To the design office,

We build fuel treatment modules for ships and diesel power stations. We need an in-line viscosity sensor for heavy fuel oil, complete with its differential pressure transmitter, so that our controller can set the heater. We would take 400 a year. It is a middle-priced instrument: buyers compare prices, but a wrong reading damages injectors.

It goes in a corner of the line between heater and engine. Fuel rises from below and leaves horizontally. Both pipes end in DN 50 PN 40 flanges, 150 mm below and 200 mm in front of the point where their axes cross. Flow is up to 30 m³/h, at up to 35 bar and 180 °C. We control at 10 to 20 mPa s and want to read up to 50, repeating within 2 %. Injection pumps send pressure pulses back up the line. After a cold start the fuel can be like tar, and nothing may break.

Engine rooms reach 50 °C and are hosed down (IP55). Hot fuel must not weep from any moving drive. There is 400 V three-phase supply and a 24 V two-wire loop for 4 to 20 mA, on a 13 mm cable with an M20 x 1.5 entry. The watch also wants a thermometer there, with the G1/2 thread that we stock.

Seen from the horizontal pipe we have 300 mm to the left of the corner, 100 mm to the right, 250 mm above and 450 mm behind, including room to take off any motor. A motor must be changeable with the line full, and the transmitter must be zeroed and bled of air without stopping the flow. Two fitters lift the unit in, so 40 kg at most. It should arrive calibrated, ready to bolt up and wire.

You are a precision machine shop that buys its castings. At this volume simple foundry tooling pays and high-pressure die tooling does not. Your fitters assemble by hand.

**Design reasoning**

**What the corner of the line demands**

The flanges, their distances and the 90° turn are fixed. I size all pressure parts for 40 bar, the flange class, which covers the 35 bar asked, and the passages to the measuring cell for the 83 bar that a stalled pump can raise in them. The harder demands are a true viscosity signal at fuel temperature, no leak at the drive, and electronics that live beside a pipe at 180 °C.

**Turning viscosity into pressure**

An orifice is the simplest source of differential pressure, but its drop follows density and flow more than viscosity. A capillary in laminar flow gives a drop proportional to viscosity, provided that the flow through it is constant. So a small gear pump feeds a capillary.

The gears are module 1 with 18 teeth, 7.97 mm wide and 19.92 mm over the tips. They move 2π x 7.97 x (9.96² − 9² − 0.73) = 875 mm³ a turn. At 56 rpm, with about 3 % slipping back (an estimate), that is 0.8 cm³/s. Through a bore of 1.5 mm and a length of 110 mm, the drop at 50 mPa s is 128 x 0.05 x 0.11 x 0.8e-6 / (π x 0.0015⁴) = 35 kPa. The control band gives 7 to 14 kPa. A 1 mm bore would give five times as much, beyond the 64 kPa cell; a 2 mm bore would leave only 2 kPa at 10 mPa s.

Slip grows with pressure and falls with viscosity. As the pressure here is itself proportional to viscosity, the slipping share stays constant and calibration removes it. What remains is the gears' float, so end play is held to 0.03 mm. Gears, side plates and centre plate are stainless 420, hardened and ground.

**Measuring in the stream, not beside it**

A pump on an outside bypass is easier to reach, but its sample cools, and heavy fuel changes by several per cent in viscosity for a few degrees. I put pump and capillary inside the housing. The intake lies over the inlet. The chamber is 92 mm in bore, and at the end of the damping sleeve about 3,300 mm² stays free, against 1,963 mm² in the pipe.

The capillary empties into that sleeve, which returns its fuel to the stream through a looped 4 x 1 mm tube. The loop damps line pulses before they reach the measurement.

The whole unit hangs on the steel main flange and slides in from the back. Two pipes with O-rings carry the pressures to drillings in that flange. Tappings through the housing wall would need a sealed joint between pump and casting.

**A drive with no shaft through the wall**

A shaft seal is cheaper, but it wears, and the brief forbids weeping. Two rings of six samarium-cobalt magnets therefore pull through a fixed cap of stainless 316. Its 1.5 mm wall carries 4 x 53.5 / (2 x 1.5) = 71 MPa. A 3 mm wall would widen the magnet gap from 5 to 6.5 mm.

Pumping at 50 mPa s takes 35 kPa for the capillary and 14 for the loop: 49 kPa x 0.88 cm³ / 2π = 0.007 N m. The magnets slip at about 0.5 N m hot and 0.6 N m cold, so tarry fuel stalls the pump before gears or arbor break. Until it slips, the pump can build up to 0.6 N m x 2π / 0.88 cm³ = 43 bar. The shaft turns the pump's arbor by a tang with 0.4 mm of play, which keeps the load of a slight misalignment off the journals.

The bought worm geared motor sits on a cast console. Its magnet cup is 73 mm across and the console's bore 77 mm, so four M6 screws release motor and cup together while the cap stays shut.

**The pressure housing**

The housing is ductile iron, sand cast on one core. Around the chamber its 9 mm wall carries 4 x 92 / (2 x 9) = 20 MPa. Doubling that wall in front of the back flange would add about 2 kg, a good part of what the 40 kg limit leaves. The back cover sees 4 MPa on 116 mm, 42 kN, or 10.6 kN for each of four M12 screws: 126 MPa.

**Keeping the transmitter cool, and zeroing it live**

A remote transmitter would run cooler, but the yard would have to pipe and bleed it, and the unit must arrive calibrated. It mounts on the housing's left side, on a steel plate over a 1.3 mm insulating plate. This is silicone-bonded glass laminate, which bears about 220 °C; phenolic laminate gives up near 120 °C, 60 short of the fuel. Steel tubes of 10 x 1 mm bring the two pressures to a manifold of stainless 316.

The manifold has two isolating valves and an equaliser. Each lifts 3 mm in three turns, between a seat and a back seat. One valve would only isolate; zeroing needs both sides joined. A vent valve at the far rim of each pressure chamber lets fuel sweep the air out. The vents stand on the outer faces of the process covers, above and below the cell, with more than 70 mm between their nipples and the hot housing. Behind the mounting plate a hose would have only about 26 mm, and the fitter would burn his hand.

The electronics housing is cast aluminium with two compartments, so the yard wires its terminals without touching the board.

**Making 400 a year**

Housing and console are sand cast, which asks for fillets, draft on the pads and machining stock on the seats. Process covers, electronics housing and screw covers are investment cast from wax dies, with machined seal faces. Round parts are turned from bar, with thread reliefs and lead-ins for O-rings. Pump plates are milled and ground flat, and seal face to face, with one O-ring round the pressure gallery. The manifold is milled from a block; each seat is reamed in the set-up that cuts its bonnet's thread.

Motor, measuring cell, thermometer, bearings, magnets, vent valves, pipe fittings, cable gland, O-rings and fasteners are bought.

**Order of assembly**

Shaft, bearings, inner magnets, cap and ring nut go into the main flange. Pipes, spacers, pump plates and gears follow, then capillary and sleeve. This unit slides into the housing on its gasket. Console and motor go on as one. The cell is clamped between its covers and mounted, then come electronics housing, manifold, tubes and thermometer. Before the tubes join them, the main flange's drillings, the tubes, and the cell with its manifold are each tested at 125 bar, 1.5 times the 83 bar that they can see. The equaliser is open for this, so that the cell is loaded alike on both sides. The drillings are tested in the bare flange, with their inner ends plugged; once the pump is on, they open into the housing, which is sized for 40 bar. Each unit is pressure tested, bled and calibrated with reference oil.

**Check against the brief**

- Pipe connections: met, DN 50 PN 40 at 150 and 200 mm.
- 35 bar: met by calculation for housing (61 MPa with a notch factor of 3 at the inlet), magnet cap (71) and cover screws (126), against hot yields of about 230, 150 and, in class 8.8, 550 MPa. The plain thermometer carries no pressure rating, so it is ordered with a pocket rated for 40 bar at 180 °C; every unit is pressure tested.
- 180 °C: met by the materials' ratings for the parts at fuel temperature: about 220 °C for the insulating plate, 200 °C for rubber rings, bearings and thermometer. Open for the measuring cell: it is listed without a temperature rating, though bleeding can sweep fuel at up to 180 °C through its chambers. It must be ordered for that.
- Reading to 50 mPa s: met by calculation, 35 kPa on a 64 kPa cell.
- Repeating within 2 %: to be tested. I expect about 1 % either way from gear float. The motor's speed, and so the reading, also follows the mains frequency; the controller must correct for that.
- 30 m³/h: 4.2 m/s in the bore; pressure loss to be tested.
- Line pulses: to be tested.
- Cold start: to be tested. Before the magnets slip, the pump can put up to 43 bar on one side of the measuring cell, and a static rating does not cover that. With 40 bar in the fuel line, the passages to the cell then see up to 40 + 43 = 83 bar. The cell is therefore ordered to bear 83 bar on one side alone. The tubes carry 8.3 x 8 / (2 x 1) = 33 MPa, against a hot yield of about 170. A stalled pump reads as thin fuel, and the controller would cut the heat: the buyer must confirm that it takes a reading near zero as a fault.
- No weeping at the drive: met, no shaft passes the wall.
- Room: met. It takes 267 mm left, 85 right, 218 above and 317 behind, or 394 while the motor is drawn off.
- Motor change with the line full: met.
- Live zeroing: met for the valves and the screwdriver's way in; the trimmer itself is not drawn.
- Live bleeding: to be tested. The vents are in easy reach, but the lower one opens downward, so air leaves its chamber only if the fuel sweeps it along. The equaliser should be open meanwhile, so that the cell is not loaded from one side. If air stays behind, the cell must be mounted on edge, with each vent at the top of its chamber, and its mounting redrawn.
- Mass: not shown, as the estimate of 37 kg leaves under a tenth; to be weighed. Above 40 kg, metal must come off, first the housing's unused right-hand pads (about 0.5 kg).
- Supply: met, the motor is ordered for 400 V.
- Loop: not shown; the board is drawn bare, without its amplifier. That and the zero trimmer must be designed, then tested.
- Cable and thermometer threads: met. The gland takes only 12 to 14 mm cable, and the thermometer reaches just 13 mm into the chamber.
- IP55 and 50 °C: the motor is rated IP55; the rest, and the temperature of the electronics, to be tested. The motor must be ordered for 50 °C.
- Cost: not costed; quotations are needed before release.

One hazard stays open: the vent screws run stainless in stainless and can be turned right out under hot fuel, so they need a stop and anti-seize paste. I accept some weak spots. The spindle threads are wetted by fuel. The screws that hold the transmitter to its plate are buried behind it. The console's register engages over only 6 mm, and its neck is machined all over.

design.py (build123d, millimetres) builds the pieces and their assembly, and ends with product, the parts list, where each made piece names the folder of its shop programs. Its other words: bodies: what moves as one, the first standing still; joins: how the copies of a body hold; joints: a tree, each at 0 in the pose drawn; loose: taken away before the rest moves; stops: copies that meet at the end of a range; couples: gears, screws, belts and cables; cables: drawn only; order: each copy with the way it comes from, and how far; show: about six seconds of the product at work; stands: false if it is held, hung or bolted down; mounted: what a wall, door or bench holds; comes_out: pulls right out; yearly: how many are made in a year; spec: the ratings, loads, sizes and flows of such a product. Part 1 of 3:

FILE: design.py
"""In-line capillary viscosity sensor for fuel oil, with its differential pressure transmitter and three-valve manifold."""
import math
from collections import namedtuple
from functools import cache

from build123d import *


UP, DOWN, LEFT, RIGHT, FORE, AFT = (0, 0, 1), (0, 0, -1), (-1, 0, 0), (1, 0, 0), (0, -1, 0), (0, 1, 0)
LOW = (Align.CENTER, Align.CENTER, Align.MIN)
HIGH = (Align.CENTER, Align.CENTER, Align.MAX)
PITCH = {3: 0.5, 4: 0.7, 5: 0.8, 6: 1, 10: 1.5, 12: 1.75}
R14, R14_PITCH = 13.16, 1.337  # pipe thread R 1/4, ISO 7
G12, G12_PITCH = 20.96, 1.814  # pipe thread G 1/2, ISO 228
R14_TAPPED = 12  # the longest male thread needs 11
DRILL_POINT, LEAD_IN = 0.3, 30


# ---- Features that many pieces share

class Holes(namedtuple("Holes", "at out d depth kind pitch mouth", defaults=("drilled", 0, 0))):
    """Like holes that open toward `out`. Kinds: drilled, through, flat (bottom), milled, ground; reamed and thread (in a hole that is there).
    With a pitch they are tapped to `depth`; with a mouth they open to that diameter, as a lead-in for an O-ring."""

    @property
    def drill_d(self):
        return round(self.d - self.pitch + 0.001, 1) if self.d < 14 else round(2 * (self.d - self.pitch)) / 2

    @property
    def drill_depth(self):
        return self.depth + (0 if self.kind in ("through", "thread") else 2 * self.pitch)


def tapped(at, out, d, depth, kind="drilled", pitch=None):
    return Holes(at, out, d, depth, kind, pitch or PITCH[d])


def reamed(at, out, d, depth, drilled):
    return [Holes(at, out, d - 0.2, drilled), Holes(at, out, d, depth, "reamed")]


def drill(*groups):
    for h in groups:
        core = h.drill_d if h.pitch else h.d
        mouth = [(h.mouth / 2, -2), (h.mouth / 2, 0), (h.d / 2, (h.mouth - h.d) / 2 / math.tan(math.radians(LEAD_IN)))] if h.mouth else [(h.d / 2, -2)]
        rim = [(0, -2), *mouth, (h.d / 2, h.depth)] + [(core / 2, h.depth), (core / 2, h.drill_depth)] * (h.drill_depth > h.depth)
        tip = (0, h.drill_depth + DRILL_POINT * core * (h.kind == "drilled"))
        tool = Solid.revolve(Face(Wire.make_polygon([(r, 0, -z) for r, z in [*rim, tip]])), 360, Axis.Z)
        add([Plane(p, z_dir=h.out).location * tool for p in h.at], mode=Mode.SUBTRACT)


def steps(z, *rows, edge=0.5, inside=False):
    """Points (diameter, z) of a turned contour from rows (diameter, up to z). Corners that face an end are chamfered."""
    sign, points = -1 if inside else 1, []
    sizes = [sign * d for d, _ in rows]
    for k, (d, end) in enumerate(rows):
        lead, tail = (min([edge] + [(sizes[k] - s) / 2 for s in side]) if d else 0 for side in (sizes[:k], sizes[k + 1:]))
        points += [(d - 2 * sign * lead, z), (d, z + lead)] if lead >= 0.1 else [(d, z)]
        points += [(d, end - tail), (d - 2 * sign * tail, end)] if tail >= 0.1 else [(d, end)]
        z = end
    return [p for k, p in enumerate(points) if k == 0 or math.dist(p, points[k - 1]) > 1e-6]


def turned(outside, inside=None, mode=Mode.ADD):
    inside = inside or [(0, outside[0][1]), (0, outside[-1][1])]
    revolve(Face(Wire.make_polygon([(d / 2, 0, z) for d, z in outside + inside[::-1]])), Axis.Z, mode=mode)


def rod(start, way, d, length, taper=0, mode=Mode.ADD):
    extrude(Face(Wire.make_circle(d / 2, Plane(start, z_dir=way))), length, dir=way, taper=taper, mode=mode)


def hexagon(af, z0, z1, chamfered=True):
    corner = af / math.cos(math.pi / 6)
    prism = Solid.extrude(Face(Wire.make_polygon(ring(corner / 2, 6, z=z0))), (0, 0, z1 - z0))
    cone = (corner - af) / 2 * math.tan(math.pi / 6) * chamfered + 0.01
    rim = [(0, z0), (af / 2 - 0.1, z0), (corner / 2 + 0.1, z0 + cone), (corner / 2 + 0.1, z1 - cone), (af / 2 - 0.1, z1), (0, z1)]
    return prism & Solid.revolve(Face(Wire.make_polygon([(r, 0, z) for r, z in rim])), 360, Axis.Z) if chamfered else prism


def polar(r, angle, z=0, centre=(0, 0)):
    return (centre[0] + r * math.cos(math.radians(angle)), centre[1] + r * math.sin(math.radians(angle)), z)


def ring(r, count, start=0, z=0, centre=(0, 0)):
    return [polar(r, start + 360 * k / count, z, centre) for k in range(count)]


def on(z, points):
    return [(p[0], p[1], z) for p in points]


def grid(x, y):
    return [(-x, -y), (x, -y), (x, y), (-x, y)]


# ---- Housing. Its origin is where the main axis (y) meets the inlet's (z).

INLET, OUTLET, REAR = 150, 200, 75
PIPE_D, PIPE_T, PIPE_PCD, PIPE_HOLE, RAISED_D, RAISED_T, BORE = 165, 20, 125, 18, 102, 3, 50  # EN 1092 flange DN 50 PN 40
BODY_D, WAIST_D, WAIST_FOOT_D, NECK_D, NECK_FOOT_D, FLARE, CONE_FROM, CONE_TO = 110, 66, 72, 76, 84, 25, -65, -140
CHAMBER_D = 92
REAR_D, REAR_T, REAR_PCD = 160, 30, 136
GASKET_D, GASKET_BORE, GASKET_T, RECESS_DEPTH = 116, 100, 2, 6.6  # the gasket fills four fifths of its seat
WELL_D, WELL_TOP, RIB_W, RIB_TOP = 38, 85, 30, 77
PAD_X, PAD_W, PAD_Y, BOSS_Y, PAD_Z, PAD_DRAFT = 85, 25, -66, 60, 25, 2
CAST_FILLET, FLANGE_FILLET = 4, 2.5
ARROW = [(-96, 6), (-100, 0), (-96, -6), (-110, -6), (-114, -2), (-128, -2), (-128, -6), (-144, 0), (-128, 6), (-128, 2), (-114, 2), (-110, 6)]
REAR_BOLTS = ring(REAR_PCD / 2, 4, 45)
PAD_BOLTS = [(y, z) for y in (PAD_Y, BOSS_Y) for z in (-PAD_Z, PAD_Z)]
PIPE_BOLTS = ring(PIPE_PCD / 2, 4, 45)
HOUSING_HOLES = [
    Holes(on(RAISED_T - INLET, PIPE_BOLTS), DOWN, PIPE_HOLE, PIPE_T - RAISED_T, "through"),
    Holes([(x, RAISED_T - OUTLET, z) for x, z, _ in PIPE_BOLTS], FORE, PIPE_HOLE, PIPE_T - RAISED_T, "through"),
    Holes([(x, REAR, z) for x, z, _ in REAR_BOLTS], AFT, 13.5, REAR_T, "through"),
    Holes([(0, 0, WELL_TOP)], UP, 19, WELL_TOP - CHAMBER_D / 2 + 2, "through"),
    tapped([(0, 0, WELL_TOP)], UP, G12, 19, "thread", G12_PITCH),
    Holes([(0, 0, WELL_TOP)], UP, 24.2, 1.4, "milled"),
    *(tapped([(s * PAD_X, y, z) for y, z in PAD_BOLTS], (s, 0, 0), 10, 16) for s in (-1, 1))]


def cone_wall(more=0):
    """The outside of the body from the outlet flange to the rear one."""
    with BuildSketch() as wall:
        Polygon((0, PIPE_T + FLARE - OUTLET), (WAIST_D / 2 + more, PIPE_T + FLARE - OUTLET), (WAIST_D / 2 + more, CONE_TO), (BODY_D / 2 + more, CONE_FROM),
                (BODY_D / 2 + more, REAR), (0, REAR), align=None)
        fillet(wall.vertices().filter_by_position(Axis.Y, CONE_TO, CONE_FROM), 60)
    return Solid.revolve(wall.face(), 360, Axis.Y)


def pipe_flange(neck_d, foot_d):
    with BuildSketch() as half:
        Polygon((0, 0), (RAISED_D / 2, 0), (RAISED_D / 2, RAISED_T), (PIPE_D / 2, RAISED_T), (PIPE_D / 2, PIPE_T), (foot_d / 2, PIPE_T),
                (neck_d / 2, PIPE_T + FLARE), (0, PIPE_T + FLARE), align=None)
        fillet(half.vertices().filter_by_position(Axis.Y, PIPE_T, PIPE_T).sort_by(Axis.X)[0], CAST_FILLET)
    return Solid.revolve(Plane.XZ * half.face(), 360, Axis.Z)


@cache
def housing_outside():
    wall, raised = cone_wall(), cone_wall(1.5)
    with BuildPart() as housing:
        add(wall)
        with BuildSketch(Plane.XZ):  # ribs from the thermometer well and the inlet neck to the rear flange
            SlotOverall(2 * RIB_TOP, RIB_W, rotation=90)
        extrude(amount=10 - REAR)
        fillet(housing.edges(Select.NEW), CAST_FILLET)
        for way, d, length in ((UP, WELL_D, WELL_TOP), (DOWN, NECK_D, INLET - PIPE_T - FLARE)):
            rod((0, 0, 0), way, d, length)
            fillet(housing.edges(Select.NEW), CAST_FILLET)
        for side in (-1, 1):
            with BuildSketch(Plane.YZ.offset(side * PAD_X)):
                with Locations((PAD_Y, 0)):
                    SlotCenterToCenter(2 * PAD_Z, PAD_W, rotation=90)
            extrude(amount=PAD_X - 15, dir=(-side, 0, 0), taper=-PAD_DRAFT)
            fillet(housing.edges(Select.NEW), CAST_FILLET)
        add([Pos(0, 0, -INLET) * pipe_flange(NECK_D, NECK_FOOT_D), Pos(0, -OUTLET, 0) * Rot(-90, 0, 0) * pipe_flange(WAIST_D, WAIST_FOOT_D)])
        rod((0, REAR, 0), FORE, REAR_D, REAR_T)
        fillet(housing.edges(Select.NEW).filter_by_position(Axis.Y, 0, REAR - 1), FLANGE_FILLET)
        for side in (-1, 1):
            for z in (-PAD_Z, PAD_Z):
                rod((side * PAD_X, BOSS_Y, z), (-side, 0, 0), PAD_W - 1, 22, -PAD_DRAFT)
        add(Solid.extrude(Face(Wire.make_polygon([(0, y, z) for y, z in ARROW])), (-BODY_D, 0, 0)) & raised)
    return housing.part


@cache
def housing_room(past=0):
    """The cored passage, which runs `past` beyond each mouth."""
    with BuildPart() as room:
        with BuildSketch() as section:
            Polygon((0, -OUTLET - past), (BORE / 2, -OUTLET - past), (BORE / 2, CONE_TO), (CHAMBER_D / 2, CONE_FROM), (CHAMBER_D / 2, REAR + past), (0, REAR + past), align=None)
            fillet(section.vertices().filter_by_position(Axis.Y, CONE_TO, CONE_FROM), 60)
        revolve(axis=Axis.Y)
        rod((0, 0, 0), DOWN, BORE, INLET + past)
    return room.part


def make_housing():
    with BuildPart() as housing:
        add(housing_outside())
        add(housing_room(), mode=Mode.SUBTRACT)
        rod((0, REAR, 0), FORE, GASKET_D + 0.2, RECESS_DEPTH, mode=Mode.SUBTRACT)
        drill(*HOUSING_HOLES)
    return housing.part


def make_gasket():
    with BuildPart() as gasket:
        Cylinder(GASKET_D / 2 - 0.5, GASKET_T, align=LOW)
        Hole(GASKET_BORE / 2)
    return gasket.part


# ---- Main flange. On the main axis every piece has z toward the motor, y up, and x toward the transmitter.

FLANGE_Y, FLANGE_T, SPIGOT_T, FLANGE_BACK, FLANGE_BOSS_D = 70, 48, 5, 35, 100
BEARING_BORE, BEARING_D, BEARING_W, BEARING_SEAT = 10, 19, 5, 18.99  # ball bearing 6800, in a seat M7
CAP_SEAT, CAP_RIM_D, CAP_RIM_T, CAP_RING_DEPTH = 33, 78, 3, 2
NUT_THREAD, NUT_PITCH, NUT_T = 85, 1.5, 12
MINUS_ANGLE, PLUS_ANGLE, PORT_Z = 75, 122, 20
MINUS_R, PLUS_R, SOCKET_D, SOCKET_MOUTH, SOCKET_DEPTH = 25.5, 17, 6, 7, 5.1
MINUS_AT, PLUS_AT = polar(MINUS_R, MINUS_ANGLE), polar(PLUS_R, PLUS_ANGLE)
PUMP_BOLTS, SPACER_D, SPACER_SUNK = grid(25, 14), 10, 1.5  # the spacers stand in recesses, and so centre the pump
CONSOLE_BOLTS = ring(REAR_PCD / 2, 3, 90)
TAG_FROM, TAG_TO, TAG_W, TAG_T, TAG_SCREWS = 13, 63, 20, 0.5, (16, 60)
FLANGE_OUT = steps(0, (GASKET_D, SPIGOT_T), (REAR_D, FLANGE_BACK), (FLANGE_BOSS_D - 0.1, FLANGE_T), edge=1)
FLANGE_IN = steps(0, (BEARING_SEAT, BEARING_W), (16, CAP_SEAT - CAP_RING_DEPTH - BEARING_W), (BEARING_SEAT, CAP_SEAT - CAP_RING_DEPTH), (73.4, CAP_SEAT),
                  (CAP_RIM_D + 0.1, CAP_SEAT + 2), (NUT_THREAD + 1, CAP_SEAT + 5), (NUT_THREAD, FLANGE_T), edge=0.3, inside=True)
FLANGE_HOLES = [
    tapped(on(SPIGOT_T, REAR_BOLTS), DOWN, 12, FLANGE_BACK - SPIGOT_T, "through"),
    tapped(on(0, PUMP_BOLTS), DOWN, 6, 13), Holes(on(0, PUMP_BOLTS), DOWN, SPACER_D, SPACER_SUNK, "milled"),
    Holes([MINUS_AT, PLUS_AT], DOWN, 3, PORT_Z),
    Holes([MINUS_AT, PLUS_AT], DOWN, SOCKET_D, SOCKET_DEPTH, "flat", mouth=SOCKET_MOUTH),
    tapped(on(FLANGE_BACK, CONSOLE_BOLTS), UP, 12, 20.5)]
FLANGE_RIM_HOLES = [
    *(tapped([polar(REAR_D / 2, a, PORT_Z)], polar(1, a), R14, R14_TAPPED, pitch=R14_PITCH) for a in (MINUS_ANGLE, PLUS_ANGLE)),
    *(Holes([polar(REAR_D / 2, a, PORT_Z)], polar(1, a), 7, REAR_D / 2 - r + 1) for a, r in ((MINUS_ANGLE, MINUS_R), (PLUS_ANGLE, PLUS_R))),
    *(tapped([polar(REAR_D / 2, a, PORT_Z)], polar(1, a), 3, 5.5) for a in TAG_SCREWS)]


def make_main_flange():
    with BuildPart() as flange:
        turned(FLANGE_OUT, FLANGE_IN)
        drill(*FLANGE_HOLES, *FLANGE_RIM_HOLES)
    return flange.part


def rolled_plate(radius, start, end, width, screws):
    with BuildPart() as plate:
        with BuildSketch(Plane.XZ.rotated((0, 0, start))):
            with Locations((radius + TAG_T / 2, 0)):
                Rectangle(TAG_T, width)
        revolve(axis=Axis.Z, revolution_arc=end - start)
        drill(*(Holes([polar(radius + TAG_T, a)], polar(1, a), 3.4, 2, "through") for a in screws))
    return plate.part


def make_rating_plate():
    return rolled_plate(REAR_D / 2, TAG_FROM, TAG_TO, TAG_W, TAG_SCREWS)


# ---- Gear pump

PLATE_L, PLATE_W, PLATE_R, FRONT_W, FRONT_R = 64, 40, 4, 60, 7
SPACER_T, REAR_PLATE_T, SIDE_T, CENTRE_T, FRONT_T = 15, 10, 8, 8, 11.5
PUMP_GAP = SPACER_T - 2 * SPACER_SUNK
REAR_PLATE_Y = FLANGE_Y - PUMP_GAP - REAR_PLATE_T
CENTRE_Y = REAR_PLATE_Y - SIDE_T - CENTRE_T
PUMP_Y = CENTRE_Y - SIDE_T
FRONT_Y = PUMP_Y - FRONT_T
MODULE, TEETH, BACKLASH, GEAR_T, JOURNAL_D = 1, 18, 0.1, CENTRE_T - 0.03, 8  # 0.88 cm3 a turn, of which 3 % slips back
GEAR_POCKET, TIP_GAP, JOURNAL_PLAY = MODULE * (TEETH + 2), 0.04, 0.03
GEAR_D = GEAR_POCKET - 2 * TIP_GAP
IDLER_AT = (-MODULE * TEETH, 0)
DELIVERY, SUCTION, GALLERY = (IDLER_AT[0] / 2, 6.5), (IDLER_AT[0] / 2, -6.5), (IDLER_AT[0] / 2, 10.5)
INTAKE = (SUCTION[0], -13)  # in the front plate, over the inlet
DOWELS, DOWEL_D, DOWEL_L, PIN_L = [(12, -14), (12, 14)], 4, 28, 22
# from, to, width, depth: these let out the fuel that is trapped between the meshing teeth
RELIEF_SLOTS = [(port, (port[0], math.copysign(2.9, port[1])), 3, 0.5) for port in (DELIVERY, SUCTION)]
KEY_W, KEY_L, KEYWAY_TO, KEYSEAT_DEPTH = 2, 6, 5, 1.2  # parallel key DIN 6885
CAPILLARY_AT, CAPILLARY_D, CAPILLARY_BORE, CAPILLARY_L = (0, 11), 3.5, 1.5, 110  # 35 kPa at 50 mPa s and 56 rpm
SLEEVE_SCREWS = ring(15, 4, 20, centre=CAPILLARY_AT)
DELIVERY_SLOT, SUCTION_SLOT = (DELIVERY, CAPILLARY_AT, 4, 2), (SUCTION, INTAKE, 4, 4)  # from, to, width, depth
MINUS_SLOT = (polar(8.5, 64, centre=CAPILLARY_AT)[:2], MINUS_AT[:2], 3, 2)


def bolt_holes(t):
    return Holes(on(t, PUMP_BOLTS), UP, 6.6, t, "through")


REAR_PLATE_HOLES = [
    bolt_holes(REAR_PLATE_T), Holes([(0, 0, REAR_PLATE_T)], UP, 9, REAR_PLATE_T, "through"), Holes(on(REAR_PLATE_T, PUMP_BOLTS), UP, SPACER_D, SPACER_SUNK, "milled"),
    Holes(on(REAR_PLATE_T, [PLUS_AT]), UP, 3, REAR_PLATE_T, "through"), Holes(on(REAR_PLATE_T, [PLUS_AT]), UP, SOCKET_D, SOCKET_DEPTH, "flat", mouth=SOCKET_MOUTH),
    *reamed(on(0, DOWELS), DOWN, DOWEL_D, 5.5, 7),
    Holes(on(0, [GALLERY]), DOWN, 11.6, 2.5, "milled"), Holes(on(0, [GALLERY]), DOWN, 14, 0.75, "milled")]
SIDE_HOLES = [bolt_holes(SIDE_T), Holes(on(SIDE_T, [DELIVERY, SUCTION]), UP, 4, SIDE_T, "through"),
              Holes(on(SIDE_T, DOWELS), UP, DOWEL_D, SIDE_T, "ground"), Holes(on(SIDE_T, [(0, 0), IDLER_AT]), UP, JOURNAL_D, SIDE_T, "ground")]
CENTRE_HOLES = [bolt_holes(CENTRE_T), Holes(on(CENTRE_T, [DELIVERY, SUCTION]), UP, 5, CENTRE_T, "through"),
                Holes(on(CENTRE_T, DOWELS), UP, DOWEL_D, CENTRE_T, "ground"), Holes(on(CENTRE_T, [(0, 0), IDLER_AT]), UP, GEAR_POCKET, CENTRE_T, "ground")]
FRONT_HOLES = [
    bolt_holes(FRONT_T), Holes(on(FRONT_T, [INTAKE]), UP, 6.6, FRONT_T, "through"),
    Holes(on(FRONT_T, [MINUS_AT]), UP, 3, FRONT_T, "through"), Holes(on(FRONT_T, [MINUS_AT]), UP, SOCKET_D, SOCKET_DEPTH, "flat", mouth=SOCKET_MOUTH),
    tapped(on(FRONT_T, [CAPILLARY_AT]), UP, 10, FRONT_T, "through", 1), Holes(on(0, [CAPILLARY_AT]), DOWN, 12, 0.75, "milled"), tapped(on(0, SLEEVE_SCREWS), DOWN, 4, 6.2)]


def pump_plate(t, holes, slots=(), width=PLATE_W, corner=PLATE_R):
    with BuildPart() as plate:
        with BuildSketch():
            RectangleRounded(PLATE_L, width, corner)
        extrude(amount=t)
        drill(*holes)
        for (start, end, slot_w, depth), z in slots:
            with BuildSketch(Plane.XY.offset(z)):
                SlotCenterPoint((Vector(start) + Vector(end)) / 2, end, slot_w)
            extrude(amount=depth, both=True, mode=Mode.SUBTRACT)
    return plate.part


def make_rear_plate():
    return pump_plate(REAR_PLATE_T, REAR_PLATE_HOLES)


def make_side_plate():
    return pump_plate(SIDE_T, SIDE_HOLES, [(slot, 0) for slot in RELIEF_SLOTS])


def make_centre_plate():
    return pump_plate(CENTRE_T, CENTRE_HOLES)


def make_front_plate():
    return pump_plate(FRONT_T, FRONT_HOLES, ((DELIVERY_SLOT, FRONT_T), (SUCTION_SLOT, FRONT_T), (MINUS_SLOT, 0)), FRONT_W, FRONT_R)


def gear(bore, keyed):
    pitch_r, involute = MODULE * TEETH / 2, lambda a: math.tan(a) - a
    base_r, root_r = pitch_r * math.cos(math.radians(20)), pitch_r - 1.25 * MODULE
    half = lambda r: math.degrees((math.pi * MODULE / 2 - BACKLASH) / (2 * pitch_r) + involute(math.radians(20)) - involute(math.acos(min(base_r / r, 1))))
    radii = [base_r + (GEAR_D / 2 - base_r) * (k / 4) ** 1.5 for k in range(5)]
    with BuildPart() as wheel:
        with BuildSketch(mode=Mode.PRIVATE) as tooth:
            with BuildLine():
                for s in (-1, 1):
                    Line(polar(root_r - 0.5, s * half(base_r)), polar(base_r, s * half(base_r)))
                    Spline([polar(r, s * half(r)) for r in radii])
                ThreePointArc(polar(GEAR_D / 2, -half(GEAR_D / 2)), (GEAR_D / 2, 0), polar(GEAR_D / 2, half(GEAR_D / 2)))
                Line(polar(root_r - 0.5, -half(base_r)), polar(root_r - 0.5, half(base_r)))
            make_face()
        with BuildSketch():
            Circle(root_r)
            with PolarLocations(0, TEETH):
                add(tooth.sketch)
            Circle(bore / 2, mode=Mode.SUBTRACT)
            if keyed:
                Rectangle(KEYWAY_TO, KEY_W, align=(Align.MIN, Align.CENTER), mode=Mode.SUBTRACT)
        extrude(amount=GEAR_T)
    return wheel.part


IDLER_BORE = JOURNAL_D + JOURNAL_PLAY  # runs on a standard hardened dowel


def make_drive_gear():
    return gear(JOURNAL_D, True)


def make_idler_gear():
    return gear(IDLER_BORE, False)


def lathe_piece(outside, inside=None, *holes):
    with BuildPart() as piece:
        turned(outside, inside)
        drill(*holes)
    return piece.part


ARBOR_Y, ARBOR_L = PUMP_Y + 0.5, 37
TANG_W, TANG_L, TANG_ROOT, TANG_PLAY = 3, 6, 1, 0.4  # the shaft drives the arbor by a tang, and puts no side load on its journals
ARBOR_OUT, KEY_Z = steps(0, (JOURNAL_D - JOURNAL_PLAY, ARBOR_L), edge=0.3), CENTRE_Y + CENTRE_T / 2 - ARBOR_Y

def make_drive_arbor():
    with BuildPart() as arbor:
        turned(ARBOR_OUT)
        with BuildSketch(Plane.YZ.offset(JOURNAL_D / 2)):
            with Locations((0, KEY_Z)):
                SlotOverall(KEY_L, KEY_W, rotation=90)
        extrude(amount=-KEYSEAT_DEPTH, mode=Mode.SUBTRACT)
        with BuildSketch(Plane.YZ):
            with Locations((0, ARBOR_L)):
                SlotCenterToCenter(2 * TANG_L, TANG_W + TANG_PLAY, rotation=90)
        extrude(amount=JOURNAL_D, both=True, mode=Mode.SUBTRACT)
    return arbor.part


SPACER_OUT, SPACER_IN = steps(0, (SPACER_D - 0.1, SPACER_T), edge=0.3), steps(0, (6.4, SPACER_T), edge=0)
PIPE_BORE, PIPE_GROOVE_D, PIPE_GROOVE, PIPE_IN = 3, 4.4, (1, 2.5), SOCKET_DEPTH - 0.2
SHORT_PIPE_L, LONG_PIPE_L = (gap + 2 * PIPE_IN for gap in (PUMP_GAP, FLANGE_Y - PUMP_Y))

def pipe_contours(length):
    d, (near, far) = SOCKET_D - 0.1, PIPE_GROOVE
    outside = steps(0, (d, near), (PIPE_GROOVE_D, far), (d, 6), (SOCKET_D, length - 6), (d, length - far), (PIPE_GROOVE_D, length - near), (d, length), edge=0.15)
    return outside, steps(0, (PIPE_BORE, length), edge=0)


def make_spacer():
    return lathe_piece(SPACER_OUT, SPACER_IN)


def make_short_pipe():
    return lathe_piece(*pipe_contours(SHORT_PIPE_L))


def make_long_pipe():
    return lathe_piece(*pipe_contours(LONG_PIPE_L))


# ---- Measuring capillary and damping sleeve

HOLDER_AF, HOLDER_T, HOLDER_THREAD_L, HOLDER_SOCKET = 14, 12, 8, 10  # stud end M10 x 1, as long as in ISO 9974
SLEEVE_D, SLEEVE_WALL, SLEEVE_L, SLEEVE_FROM = 16, 1.5, 106, 16
SLEEVE_FLANGE_T, SLEEVE_HUB_L, PLUG_L, PLUG_HEAD = 4, 22, 10, 4
LOOP_D, LOOP_WALL, LOOP_R = 4, 1, 8
LOOP_LEGS = (28, 2 * LOOP_R, 100)  # it ends downstream of the inlet, away from the intake
HOLDER_OUT = steps(-HOLDER_T, (HOLDER_AF / math.cos(math.pi / 6), 0), (8.5, 2), (10, HOLDER_THREAD_L), edge=0.8)
HOLDER_HOLES = [Holes([(0, 0, -HOLDER_T)], DOWN, CAPILLARY_D + 0.1, HOLDER_SOCKET, "flat"), Holes([(0, 0, HOLDER_THREAD_L)], UP, 2.5, HOLDER_T, "through")]
SLEEVE_FLANGE_OUT = steps(-SLEEVE_HUB_L, (22, -SLEEVE_FLANGE_T), (38, 0))
SLEEVE_FLANGE_IN = steps(-SLEEVE_HUB_L, (SLEEVE_D + 0.1, -SLEEVE_FROM), (14, -SLEEVE_FROM + 2), (18, 0), edge=0.3, inside=True)
SLEEVE_FLANGE_HOLES = [Holes([(x - CAPILLARY_AT[0], y - CAPILLARY_AT[1], 0) for x, y, _ in SLEEVE_SCREWS], UP, 4.5, SLEEVE_FLANGE_T, "through")]
PLUG_OUT, PLUG_IN = steps(-PLUG_HEAD, (SLEEVE_D, 0), (SLEEVE_D - 2 * SLEEVE_WALL - 0.1, PLUG_L - PLUG_HEAD)), steps(-PLUG_HEAD, (LOOP_D + 0.1, PLUG_L - PLUG_HEAD), edge=0)


def from_hex_bar(af, outside, inside=None, *holes):
    with BuildPart() as piece:
        turned(outside, inside)
        add(hexagon(af, outside[0][1], outside[-1][1], False), mode=Mode.INTERSECT)
        drill(*holes)
    return piece.part


@cache
def tube(d, bore, length):
    with BuildPart() as piece:
        Cylinder(d / 2, length, align=LOW)
        Hole(bore / 2)
    return piece.part


def u_bend(radius, out, across, back, skew=0):
    """Straights and bends of a U in the XZ plane: along +z by out, across along +x, and along -z to `back` from its first corner. The second corner lies lower by skew."""
    lean = math.degrees(math.atan2(skew, across))
    first, second = (radius * math.tan(math.radians(45 + s * lean / 2)) for s in (1, -1))
    if across == 2 * radius:
        return [(out - radius, 180), (back - radius, 0)]
    return [(out - first, 90 + lean), (math.hypot(across, skew) - first - second, 90 - lean), (back - skew - second, 0)]


def bent_tube(d, wall, radius, *legs):
    with BuildPart() as piece:
        with BuildLine(mode=Mode.PRIVATE) as path:
            at, heading = Vector(0, 0), Vector(0, 1)
            for straight, angle in u_bend(radius, *legs):
                at = Line(at, at + heading * straight) @ 1
                if angle:
                    bend = JernArc(at, heading, radius, -angle)
                    at, heading = bend @ 1, bend % 1
        with BuildSketch():
            Circle(d / 2)
            Circle(d / 2 - wall, mode=Mode.SUBTRACT)
        sweep(path=Plane.XZ * Wire(path.edges()))
    return piece.part


def make_capillary_holder():
    return from_hex_bar(HOLDER_AF, HOLDER_OUT, None, *HOLDER_HOLES)


def make_capillary():
    return tube(CAPILLARY_D, CAPILLARY_BORE, CAPILLARY_L)


def make_sleeve_flange():
    return lathe_piece(SLEEVE_FLANGE_OUT, SLEEVE_FLANGE_IN, *SLEEVE_FLANGE_HOLES)


def make_sleeve():
    return tube(SLEEVE_D, SLEEVE_D - 2 * SLEEVE_WALL, SLEEVE_L)


def make_sleeve_plug():
    return lathe_piece(PLUG_OUT, PLUG_IN)


def make_damping_loop():
    return bent_tube(LOOP_D, LOOP_WALL, LOOP_R, *LOOP_LEGS)


# ---- Shaft and magnetic coupling

REAR_BEARING_Y = FLANGE_Y + CAP_SEAT - CAP_RING_DEPTH - BEARING_W
CLIP_Y, CLIP_T = REAR_BEARING_Y + BEARING_W + 0.1, 1  # E-clip DIN 6799 size 8
CAP_Y = FLANGE_Y + CAP_SEAT
CAP_D, CAP_BORE, CAP_L, CAP_END = 55, 52, 45, 7
MAGNETS, MAGNET_T, MAGNET_W, MAGNET_L, MAGNET_Y, INNER_R, OUTER_R = 6, 5, 10, 15, 121, 21.6, 31.6  # poles alternate; they slip at 0.5 N m
POCKET_T, POCKET_W, POCKET_DEPTH, FIRST_POCKET = MAGNET_T + 0.1, MAGNET_W - 0.6, MAGNET_L + 0.1, 180 / MAGNETS
INNER_Y, INNER_T, INNER_D, INNER_SCREW_Z, FLAT_DEPTH, KEEPER_T = 119, 17, 51, 9, 1, 1
OUTER_D, OUTER_BORE, OUTER_DEPTH, OUTER_CUP, OUTER_L, OUTER_HUB_D, OUTER_SCREWS_Z = 73, 56.5, 29, 35, 77, 32, (54, 68)
MOTOR_SHAFT_D, MOTOR_SHAFT_L = 14, 30
SHAFT_Y, SHAFT_END, SHOULDER_Y = ARBOR_Y + ARBOR_L + 0.2 - TANG_L, INNER_Y + INNER_T - 2, FLANGE_Y - 4
SEAT_D, RELIEF = BEARING_BORE + 0.005, (FLANGE_Y + BEARING_W + 0.5, REAR_BEARING_Y - 0.5)
SHAFT_STEPS = steps(SHOULDER_Y, (12.5, FLANGE_Y), (SEAT_D, RELIEF[0]), (BEARING_BORE - 0.1, RELIEF[1]), (SEAT_D, CLIP_Y), (8, CLIP_Y + CLIP_T + 0.05),
                    (BEARING_BORE - 0.1, INNER_Y), (JOURNAL_D - JOURNAL_PLAY, SHAFT_END), edge=0.3)
SHAFT_OUT = [(d, y - SHAFT_Y) for d, y in [(JOURNAL_D - 0.6, SHAFT_Y), (JOURNAL_D, SHAFT_Y + 0.3), (JOURNAL_D, SHOULDER_Y - 3), *SHAFT_STEPS[1:]]]  # a cone rises to the shoulder
SHAFT_FLAT_Z = INNER_Y + INNER_SCREW_Z - SHAFT_Y
KEEPER_SCREWS = ring(12, 3, 60)
INNER_OUT, INNER_IN = steps(0, (INNER_D, INNER_T), edge=0.3), steps(0, (JOURNAL_D, INNER_T), edge=0, inside=True)
INNER_HOLES = [tapped(on(INNER_T, KEEPER_SCREWS), UP, 3, 6)]
INNER_SET_HOLES = [tapped([(INNER_D / 2, 0, INNER_SCREW_Z)], RIGHT, 4, (INNER_D - JOURNAL_D) / 2 + 1, "through")]
OUTER_OUT = steps(0, (OUTER_D, OUTER_CUP), (OUTER_HUB_D, OUTER_L), edge=0.3)
OUTER_IN = steps(0, (OUTER_BORE, OUTER_DEPTH), (MOTOR_SHAFT_D + 0.02, OUTER_L), edge=0)
OUTER_SET_HOLES = [tapped([(OUTER_HUB_D / 2, 0, z) for z in OUTER_SCREWS_Z], RIGHT, 6, (OUTER_HUB_D - MOTOR_SHAFT_D) / 2 + 1, "through")]
CAP_OUT = steps(0.1 - CAP_RING_DEPTH, (66.4, 0), (CAP_RIM_D, CAP_RIM_T), (CAP_D, CAP_L))
CAP_IN = steps(0.1 - CAP_RING_DEPTH, (CAP_BORE, CAP_L - CAP_END), (0, CAP_L), inside=True)
NUT_OUT, NUT_IN = steps(0, (NUT_THREAD, NUT_T), edge=1.2), steps(0, (58, NUT_T), inside=True)
NUT_PIN_R = 35.5
NUT_LOCK_AT = polar(NUT_PIN_R, 45, NUT_T)
NUT_HOLES = [Holes(ring(NUT_PIN_R, 4, z=NUT_T), UP, 5, 5), tapped([NUT_LOCK_AT], UP, 5, NUT_T, "through")]


def make_pump_shaft():
    with BuildPart() as shaft:
        turned(SHAFT_OUT)
        with BuildSketch(Plane.YZ):  # the tang's flanks run out in a radius
            with GridLocations(TANG_W + JOURNAL_D, 0, 2, 1):
                RectangleRounded(JOURNAL_D, 2 * (TANG_L + TANG_ROOT), TANG_ROOT)
        extrude(amount=JOURNAL_D, both=True, mode=Mode.SUBTRACT)
        with Locations((JOURNAL_D / 2, 0, SHAFT_FLAT_Z)):
            Box(2 * FLAT_DEPTH, JOURNAL_D, 6, mode=Mode.SUBTRACT)
    return shaft.part


def carrier(outside, inside, r, floor, *holes):
    """The magnets lie in slots, in which they cannot turn."""
    with BuildPart() as piece:
        turned(outside, inside)
        with BuildSketch(Plane.XY.offset(floor)):
            with PolarLocations(r, MAGNETS, FIRST_POCKET):
                SlotCenterToCenter(POCKET_W, POCKET_T, rotation=90)
        extrude(amount=POCKET_DEPTH, mode=Mode.SUBTRACT)
        drill(*holes)
    return piece.part


def make_inner_carrier():
    return carrier(INNER_OUT, INNER_IN, INNER_R, INNER_T - POCKET_DEPTH, *INNER_HOLES, *INNER_SET_HOLES)


def make_magnet_keeper():
    with BuildPart() as keeper:
        Cylinder(INNER_D / 2 - 0.5, KEEPER_T, align=LOW)
        with Locations(KEEPER_SCREWS):
            Hole(1.7)
    return keeper.part


def make_outer_carrier():
    return carrier(OUTER_OUT, OUTER_IN, OUTER_R, 0, *OUTER_SET_HOLES)


def make_magnet_cap():
    return lathe_piece(CAP_OUT, CAP_IN)


def make_ring_nut():
    return lathe_piece(NUT_OUT, NUT_IN, *NUT_HOLES)


# ---- Console

CONSOLE_Y, CONSOLE_L, FOOT_T, FOOT_D, CONSOLE_T, CONSOLE_D, CONSOLE_BORE = FLANGE_Y + FLANGE_BACK, 93, 6, 22, 14, 90, 77
B5_D, B5_T, B5_PCD, B5_SPIGOT = 120, 11, 100, 80  # the gearbox's output flange, DIN 42948 A 120
B5_BOLTS = ring(B5_PCD / 2, 4, 45)
CONSOLE_OUT = steps(0, (REAR_D, FOOT_T + CONSOLE_T), (CONSOLE_D, CONSOLE_L - B5_T), (B5_D, CONSOLE_L), edge=0)
CONSOLE_IN = steps(0, (FLANGE_BOSS_D, FLANGE_T - FLANGE_BACK + 1), (CONSOLE_BORE, CONSOLE_L - 4), (B5_SPIGOT, CONSOLE_L), inside=True)
CONSOLE_HOLES = [Holes(CONSOLE_BOLTS, DOWN, 13.5, FOOT_T + CONSOLE_T, "through"), tapped(on(CONSOLE_L, B5_BOLTS), UP, 6, B5_T, "through")]


def make_console():
    with BuildPart() as console:
        turned(CONSOLE_OUT, CONSOLE_IN)
        with BuildSketch():  # three small feet pass little of the fuel's heat to the motor
            Circle(REAR_D / 2 + 1)
            with Locations(CONSOLE_BOLTS):
                Circle(FOOT_D / 2, mode=Mode.SUBTRACT)
        extrude(amount=FOOT_T, mode=Mode.SUBTRACT)
        drill(*CONSOLE_HOLES)
    return console.part


# ---- Mounting plate: z points away from the housing, x along it, y up

MOUNT_L, MOUNT_W, MOUNT_T, MOUNT_EAR_T, MOUNT_PAD_L, SHIELD_T = 150, 80, 16, 8, 90, 1.3
MOUNT_BOLTS = grid((BOSS_Y - PAD_Y) / 2, PAD_Z)
PORT_PITCH, OVAL_PITCH = 54, 41.3  # transmitter face IEC 61518, with M10 bolts
OVAL_BOLTS = grid(OVAL_PITCH / 2, PORT_PITCH / 2)
MOUNT_SINK, LOCK_WASHER_T = 11.3, 1
MOUNT_HOLES = [Holes(on(0, MOUNT_BOLTS), DOWN, 11, MOUNT_EAR_T, "through"), Holes(on(0, OVAL_BOLTS), DOWN, 11, MOUNT_T, "through"),
               Holes(on(0, OVAL_BOLTS), DOWN, 18, MOUNT_SINK, "flat")]


def make_mounting_plate():
    with BuildPart() as plate:
        with BuildSketch():
            RectangleRounded(MOUNT_L, MOUNT_W, 1)
        extrude(amount=MOUNT_EAR_T)
        Box(MOUNT_PAD_L, MOUNT_W, MOUNT_T, align=LOW)
        drill(*MOUNT_HOLES)
    return plate.part


def make_insulating_plate():
    with BuildPart() as plate:
        Box(MOUNT_L + 2, MOUNT_W + 2, SHIELD_T, align=LOW)
        with Locations(MOUNT_BOLTS):
            Hole(5.5)
    return plate.part


# ---- Transmitter. The process cover's origin is the middle of the measuring cell.

COVER_L, COVER_BLOCK, COVER_W, COVER_IN, COVER_OUT, OVAL_R, OVAL_END_R = 88, 64, 66, 19, 42, 14, 10
COVER_PAD = (48, 14, 1)  # clear of the vent
TIE_BOLTS = grid(22, 24)
OVAL_DRILLED, OVAL_TAPPED = 13.3, 11  # these holes stop well short of the tie bolts
OVAL_MOUTHS = {(s, 0, 0): [(s * COVER_L / 2, y * OVAL_PITCH / 2, PORT_PITCH / 2) for y in (-1, 1)] for s in (-1, 1)}
CELL_D, CELL_H, DIAPHRAGM_D, CELL_NECK_D, CELL_SPIGOT_D = 52, 40, 36, 32, 36
CELL_GROOVE = (39.6, 46.6, 2)  # for an O-ring 41 x 2.62
CHAMBER_T, PORT_X, VENT_X = 0.5, -14.5, 15.5  # port and vent lie at opposite rims of a flat chamber, so that the fuel sweeps its air out
COVER_HOLES = [  # the pressure chamber
    Holes(on(COVER_IN, TIE_BOLTS), DOWN, 10.5, COVER_OUT - COVER_IN, "through"),
    Holes([(0, 0, COVER_IN)], DOWN, CELL_D + 0.1, CELL_H / 2 - COVER_IN, "milled"), Holes([(0, 0, CELL_H / 2)], DOWN, DIAPHRAGM_D, CHAMBER_T, "milled"),
    Holes([(PORT_X, 0, CELL_H / 2)], DOWN, 6, (PORT_PITCH - CELL_H) / 2),
    Holes([(-COVER_L / 2, 0, PORT_PITCH / 2)], LEFT, 6, COVER_L / 2 + PORT_X),
    tapped([(VENT_X, 0, COVER_OUT)], UP, R14, R14_TAPPED, "flat", R14_PITCH), Holes([(VENT_X, 0, COVER_OUT)], UP, 4, COVER_OUT - CELL_H / 2, "through"),
    *(h for out, at in OVAL_MOUTHS.items() for h in (Holes(at, out, 10 - PITCH[10], OVAL_DRILLED, "flat"), tapped(at, out, 10, OVAL_TAPPED, "thread")))]


@cache
def cover_casting(stock=0):
    with BuildPart() as cover:
        with BuildSketch(Plane.XY.offset(COVER_IN)):
            RectangleRounded(COVER_BLOCK, COVER_W, 3)
        extrude(amount=COVER_OUT - COVER_IN)
        with BuildSketch(Plane.YZ):
            with Locations((0, PORT_PITCH / 2)):
                Circle(OVAL_R)
                with GridLocations(OVAL_PITCH, 0, 2, 1):
                    Circle(OVAL_END_R)
            lean = math.degrees(math.acos((OVAL_R - OVAL_END_R) / (OVAL_PITCH / 2)))
            corners = [polar(OVAL_END_R, lean, centre=(OVAL_PITCH / 2, 0)), polar(OVAL_R, lean)]
            half = [(x, y) for x, y, _ in corners] + [(-x, y) for x, y, _ in corners[::-1]]
            Polygon(*[(x, PORT_PITCH / 2 + y) for x, y in half + [(-x, -y) for x, y in half]], align=None)
        extrude(amount=COVER_L / 2 + stock, both=True)
        with Locations((0, 0, COVER_IN)):
            Box(COVER_BLOCK, COVER_W, 20, align=HIGH, mode=Mode.SUBTRACT)
        with BuildSketch(Plane.XY.offset(COVER_OUT)):
            SlotOverall(*COVER_PAD[:2], rotation=90)
        extrude(amount=COVER_PAD[2])
    return cover.part


def make_process_cover():
    with BuildPart() as cover:
        add(cover_casting())
        drill(*COVER_HOLES)
        with BuildSketch(Plane.XY.offset(CELL_H / 2)):
            Circle(CELL_GROOVE[1] / 2)
            Circle(CELL_GROOVE[0] / 2, mode=Mode.SUBTRACT)
        extrude(amount=CELL_GROOVE[2], mode=Mode.SUBTRACT)
    return cover.part


HEAD_D, HEAD_H, HEAD_BORE, HEAD_WALL, HEAD_FROM_CELL = 82, 86, 68, 4, 110
HEAD_THREAD, HEAD_PITCH = 72, 1.5
WAX_FILLET = 1.5
HEAD_NECK_D, COLLAR_D, COLLAR_FROM, COLLAR_TO, LOCK_Y, LOCK_BOSS_D, LOCK_TOP, SOCKET_FLOOR = 50, 72, 54, 70, 62, 12, 38, 38
CONDUIT_D, CONDUIT_L, CONDUIT_AT = 32, 104, (-23, -13)  # cable entries M20 x 1.5, EN 60423
ENTRY_CORE_D, CORE_DRAFT = 17, 1
ZERO_X, ZERO_Y, ZERO_Z, ZERO_PITCH, ZERO_W = 19, -48, 19, 11, 15
EARTH_Y, EARTH_Z, EARTH_D = -43, -5, 8
POST_X, POST_D, POST_Z, WIRES_AT, GROMMET_D = 25, 9, 8, (-12, -17), 6
CELL_LEAD_Z, CELL_LEAD_D = 10, 14  # passes the cell's plug, JST PHR-4, 9.8 x 4.5
SOCKET_STEP_D, SOCKET_STEP_Y = CELL_SPIGOT_D + 4, 57  # the neck's O-ring clears the screw holes
GUIDE_D, GUIDE_BORE, GUIDE_L, TRIMMER_Y = 6, 3, 31.8, -16  # leads a screwdriver to the zero trimmer's screw
GUIDE_AT, GUIDE_SINK = (ZERO_X, ZERO_Y, ZERO_Z - ZERO_PITCH / 2), 1.15
DATA_FROM, DATA_TO, DATA_W, DATA_Z, DATA_SCREWS = 150, 253, 30, 20, (156, 213)
HEAD_IN = steps(HEAD_H / 2 - 15, (HEAD_THREAD + 1, HEAD_H / 2 - 12), (HEAD_THREAD, HEAD_H / 2 - 1.55), (76, HEAD_H / 2), edge=0.2, inside=True)
HEAD_END_HOLES = [tapped([(s * POST_X, 0, POST_Z) for s in (-1, 1)], UP, 3, 2 * POST_Z, "through"), Holes([(*WIRES_AT, HEAD_WALL / 2)], UP, GROMMET_D, HEAD_WALL, "through")]
HEAD_HOLES = [
    Holes([(0, COLLAR_TO, 0)], AFT, SOCKET_STEP_D, COLLAR_TO - SOCKET_STEP_Y, "milled"),
    Holes([(0, SOCKET_STEP_Y, 0)], AFT, CELL_SPIGOT_D, SOCKET_STEP_Y - SOCKET_FLOOR, "milled", mouth=CELL_SPIGOT_D + 1.6),
    Holes([(0, SOCKET_FLOOR, CELL_LEAD_Z)], AFT, CELL_LEAD_D, 6, "through"),
    Holes([GUIDE_AT], FORE, GUIDE_D, 23, "through"), Holes([GUIDE_AT], FORE, 11.6, GUIDE_SINK, "milled"),
    tapped([(ZERO_X, ZERO_Y, ZERO_Z + ZERO_PITCH / 2)], FORE, 3, 6), tapped([(0, EARTH_Y, EARTH_Z)], FORE, 3, 5.8),
    *(h for s in (-1, 1) for h in (tapped([(s * CONDUIT_L / 2, *CONDUIT_AT)], (s, 0, 0), 20, 13, "flat", 1.5),
                                     Holes([(s * CONDUIT_L / 2, *CONDUIT_AT)], (s, 0, 0), 24, 1.15, "milled")))]
HEAD_JIG_HOLES = [*(tapped([(0, LOCK_Y, s * LOCK_TOP)], (0, 0, s), 6, LOCK_TOP - SOCKET_STEP_D / 2 + 1, "through") for s in (-1, 1)),
                  *(tapped([polar(HEAD_D / 2, a, DATA_Z)], polar(1, a), 3, 4.3) for a in DATA_SCREWS)]


@cache
def head_outside(stock=0):
    with BuildPart() as head:
        Cylinder(HEAD_D / 2, HEAD_H + 2 * stock)
        rod((0, COLLAR_FROM, 0), AFT, COLLAR_D, COLLAR_TO - COLLAR_FROM)
        for neck in (((0, 0, 0), AFT, HEAD_NECK_D, COLLAR_TO - 1), ((-CONDUIT_L / 2 - stock, *CONDUIT_AT), RIGHT, CONDUIT_D, CONDUIT_L + 2 * stock)):
            rod(*neck)
            fillet(head.edges(Select.NEW), WAX_FILLET)
        chamfer(head.edges().filter_by(GeomType.CIRCLE).filter_by(lambda e: abs(e.radius - COLLAR_D / 2) < 0.01), 1.5)
        rod((0, LOCK_Y, -LOCK_TOP), UP, LOCK_BOSS_D, 2 * LOCK_TOP)
        rod((0, 0, EARTH_Z), FORE, EARTH_D, -EARTH_Y)
        with BuildSketch(Plane.XZ):
            with Locations((ZERO_X, ZERO_Z)):
                SlotCenterToCenter(ZERO_PITCH, ZERO_W, rotation=90)
        extrude(amount=-ZERO_Y + stock)
        for s in (-1, 1):  # the cable entries are cast hollow
            rod((s * (CONDUIT_L / 2 + stock), *CONDUIT_AT), (-s, 0, 0), ENTRY_CORE_D, CONDUIT_L / 2 - 5, CORE_DRAFT, Mode.SUBTRACT)
    return head.part


@cache
def head_room():
    """The compartment over the partition, with the posts that carry the board. The terminals have its like below."""
    with BuildPart() as room:
        rod((0, 0, HEAD_WALL / 2), UP, HEAD_BORE, HEAD_H)
        for s in (-1, 1):
            rod((s * POST_X, 0, 0), UP, POST_D, POST_Z, mode=Mode.SUBTRACT)
        fillet(room.edges().group_by(Axis.Z)[0], WAX_FILLET)
    return room.part


def make_electronics_housing():
    room = head_room()
    with BuildPart() as head:
        add(head_outside())
        add([room, Rot(180, 0, 0) * room], mode=Mode.SUBTRACT)
        for s in (-1, 1):
            turned([(d, s * z) for d, z in HEAD_IN], mode=Mode.SUBTRACT)
        drill(*HEAD_END_HOLES, *HEAD_HOLES, *HEAD_JIG_HOLES)
    return head.part


LID_D, LID_T, LID_SPIGOT, LID_BORE, LID_TOP_T, FLUTES, LUG_R, LUG_H, LUG_GAP = 80, 12, 11, 62, 5, 24, (29, 37), 5, 17
LID_OUT = [(HEAD_THREAD - 2, -LID_SPIGOT), (HEAD_THREAD, 1 - LID_SPIGOT), (HEAD_THREAD, -3), (HEAD_THREAD - 2.2, -3), (HEAD_THREAD - 2.2, 0)]


@cache
def lid_crown():
    with BuildPart() as lid:
        Cylinder(LID_D / 2, LID_T, align=LOW)
        fillet(lid.edges().sort_by(Axis.Z)[-1], 1.5)
        with PolarLocations(LID_D / 2 + 5.2, FLUTES):
            Cylinder(6, LID_T, align=LOW, mode=Mode.SUBTRACT)
        with BuildSketch(Plane.XY.offset(LID_T)):  # four lugs take a bar
            Circle(LUG_R[1])
            Circle(LUG_R[0], mode=Mode.SUBTRACT)
            with PolarLocations(0, 2, angular_range=180):
                Rectangle(LID_D, LUG_GAP, mode=Mode.SUBTRACT)
        extrude(amount=LUG_H, taper=8)
    return lid.part

def lid_hollow():
    with BuildPart() as hollow:
        rod((0, 0, LID_T - LID_TOP_T), DOWN, LID_BORE, 2 * (LID_T + LID_SPIGOT))
        fillet(hollow.edges().sort_by(Axis.Z)[-1], WAX_FILLET)
    return hollow.part


def make_screw_cover():
    with BuildPart() as lid:
        add(lid_crown())
        turned(LID_OUT)
        add(lid_hollow(), mode=Mode.SUBTRACT)
    return lid.part


def make_data_plate():
    return rolled_plate(HEAD_D / 2, DATA_FROM, DATA_TO, DATA_W, DATA_SCREWS)


ZERO_COVER_T = 1.5


def make_zero_cover():
    with BuildPart() as cover:
        with BuildSketch():
            SlotCenterToCenter(ZERO_PITCH, ZERO_W, rotation=90)
            with Locations((0, ZERO_PITCH / 2)):
                Circle(1.7, mode=Mode.SUBTRACT)
        extrude(amount=ZERO_COVER_T)
    return cover.part


GUIDE_OUT, GUIDE_IN = steps(-GUIDE_L, (GUIDE_D - 0.05, -GUIDE_SINK), (7.8, -0.05), edge=0.2), steps(-GUIDE_L, (GUIDE_BORE, -0.05), edge=0)

def make_zero_guide():
    return lathe_piece(GUIDE_OUT, GUIDE_IN)


BOARD_D, BOARD_T, CELL_PLUG_AT, WIRE_PITCH = 65, 1.6, (0, 22), 4.6


def make_board():
    with BuildPart() as board:
        Cylinder(BOARD_D / 2, BOARD_T, align=LOW)
        with GridLocations(2 * POST_X, 0, 2, 1):
            Hole(1.6)
    return board.part


# ---- Manifold. A valve's origin is the face that its bonnet seats on

BLOCK_T, BLOCK_W, BLOCK_H, INLET_PITCH, PASSAGE_D = 32, 62, 94, 40, 5
BONNET_AF, BONNET_THREAD, BONNET_PITCH, BONNET_SPIGOT, BONNET_HEX, BONNET_TOP, BONNET_NECK_D = 22, 18, 1.5, 12, 18, 30, 18  # stud end as long as in ISO 9974
BONNET_GROOVE, BONNET_PORT, BONNET_MOUTH = (15.6, 2.5), 18.8, 19.6  # the O-ring lies in the thread's undercut, as in ISO 6149
SEAT, LIFT, SPINDLE_PITCH, BACK_SEAT, OUTLET_Z = 18, 3, 1, 9, 31.5
STOP_D, STOP_L, STOP_SUNK, STOP_R, STOP_ANGLES = 3, 12, 6, BONNET_AF / 2 + 2, (150, 210, 30)  # a pin beside one flat locks each bonnet
SPARE_STOP_ANGLES = (180, 180, 0)  # a second hole half a flat further: one of the two is free wherever the bonnet comes tight
STEM_D, STEM_FLAT, PACKING_D, PACKING_Z, PACKING_T, GLAND_AF, GLAND_TOP = 6, 0.6, 11, 14, 5, 14, 43
HANDLE_D, HANDLE_L, HANDLE_Z, HANDLE_SOCKET = 12, 55, 51, 3.5
EQUALISER_AT, EQUALISER_TILT, EQUALISER_FLAT = (-0.5, -25, 0), 12, 34
EQUALISER_OUT = Vector(polar(1, -90 - EQUALISER_TILT))
VALVES = [Plane((0, 0, BLOCK_H / 2), x_dir=AFT, z_dir=UP), Plane((0, 0, -BLOCK_H / 2), x_dir=AFT, z_dir=DOWN),
          Plane(EQUALISER_AT, x_dir=UP, z_dir=EQUALISER_OUT)]


def valve_holes(k, passage):
    """The bonnet's port, the reamed seat in its floor with the passage beyond it, and the two holes for the stop pin."""
    at, out = lambda *point: [tuple(VALVES[k].from_local_coords(point))], tuple(VALVES[k].z_dir)
    return [Holes(at(0, 0, 0), out, BONNET_THREAD - BONNET_PITCH, SEAT, "flat"), Holes(at(0, 0, 0), out, BONNET_PORT, BONNET_GROOVE[1], "milled", mouth=BONNET_MOUTH),
            tapped(at(0, 0, 0), out, BONNET_THREAD, BONNET_SPIGOT + 1, "thread", BONNET_PITCH), *reamed(at(0, 0, -SEAT), out, PASSAGE_D, 2, passage),
            Holes(at(*polar(STOP_R, STOP_ANGLES[k])) + at(*polar(STOP_R, SPARE_STOP_ANGLES[k])), out, STOP_D, STOP_SUNK)]


def link(start, end):
    return Holes([tuple(start)], tuple((start - end).normalized()), 3.2, (start - end).length)


BLOCK_HOLES = [
    Holes([(-BLOCK_T / 2, y, z) for y, z in OVAL_BOLTS], LEFT, 11, BLOCK_T, "through"),
    tapped([(-BLOCK_T / 2, 0, s * INLET_PITCH / 2) for s in (-1, 1)], LEFT, R14, R14_TAPPED, "flat", R14_PITCH),  # these open into the passages under the seats
    Holes([(BLOCK_T / 2, 0, s * PORT_PITCH / 2) for s in (-1, 1)], RIGHT, 25.4, 2, "milled"),
    Holes([(BLOCK_T / 2, 0, s * OUTLET_Z) for s in (-1, 1)], RIGHT, 4, 9),
    *valve_holes(0, 7), *valve_holes(1, 7)]
# each of these joins one side of the transmitter to one side of the equaliser's seat
OVER_SEAT, UNDER_SEAT = (VALVES[2].origin - EQUALISER_OUT * depth for depth in (SEAT - 2.5, SEAT + 10.5))
LINK_HOLES = [link(Vector(OVER_SEAT.X, -6, BLOCK_H / 2 - SEAT), OVER_SEAT + (0, 0, 6)), link(UNDER_SEAT - (0, 0, BLOCK_H / 2 - SEAT), UNDER_SEAT - (0, 0, 0.5))]
EQUALISER_HOLES = valve_holes(2, 12.5)
BONNET_OUT = steps(-BONNET_SPIGOT, (BONNET_THREAD, -BONNET_GROOVE[1]), (BONNET_GROOVE[0], 0), (BONNET_AF / math.cos(math.pi / 6), BONNET_HEX), (BONNET_NECK_D - 0.1, BONNET_TOP), edge=1)
BONNET_HOLES = [tapped([(0, 0, -BONNET_SPIGOT)], DOWN, 10, BONNET_SPIGOT + BACK_SEAT - 2, "flat", SPINDLE_PITCH),
                Holes([(0, 0, BONNET_TOP)], UP, PACKING_D, BONNET_TOP - PACKING_Z, "flat"), tapped([(0, 0, BONNET_TOP)], UP, 12, 10.5, "thread", 1),
                Holes([(0, 0, PACKING_Z)], UP, STEM_D + 0.2, PACKING_Z - BACK_SEAT, "through")]
SPINDLE_OUT = [(PASSAGE_D - 2, -SEAT - 1), (PASSAGE_D + 1, -SEAT + 0.5),
               *steps(-SEAT + 0.5, (PASSAGE_D + 1, -12), (10, 2), (8.6, BACK_SEAT - LIFT), (STEM_D - 0.03, HANDLE_Z + HANDLE_SOCKET), edge=0.7)[2:-2],
               (STEM_D - 0.03, HANDLE_Z + HANDLE_SOCKET - 0.3), (STEM_D - 0.63, HANDLE_Z + HANDLE_SOCKET)]
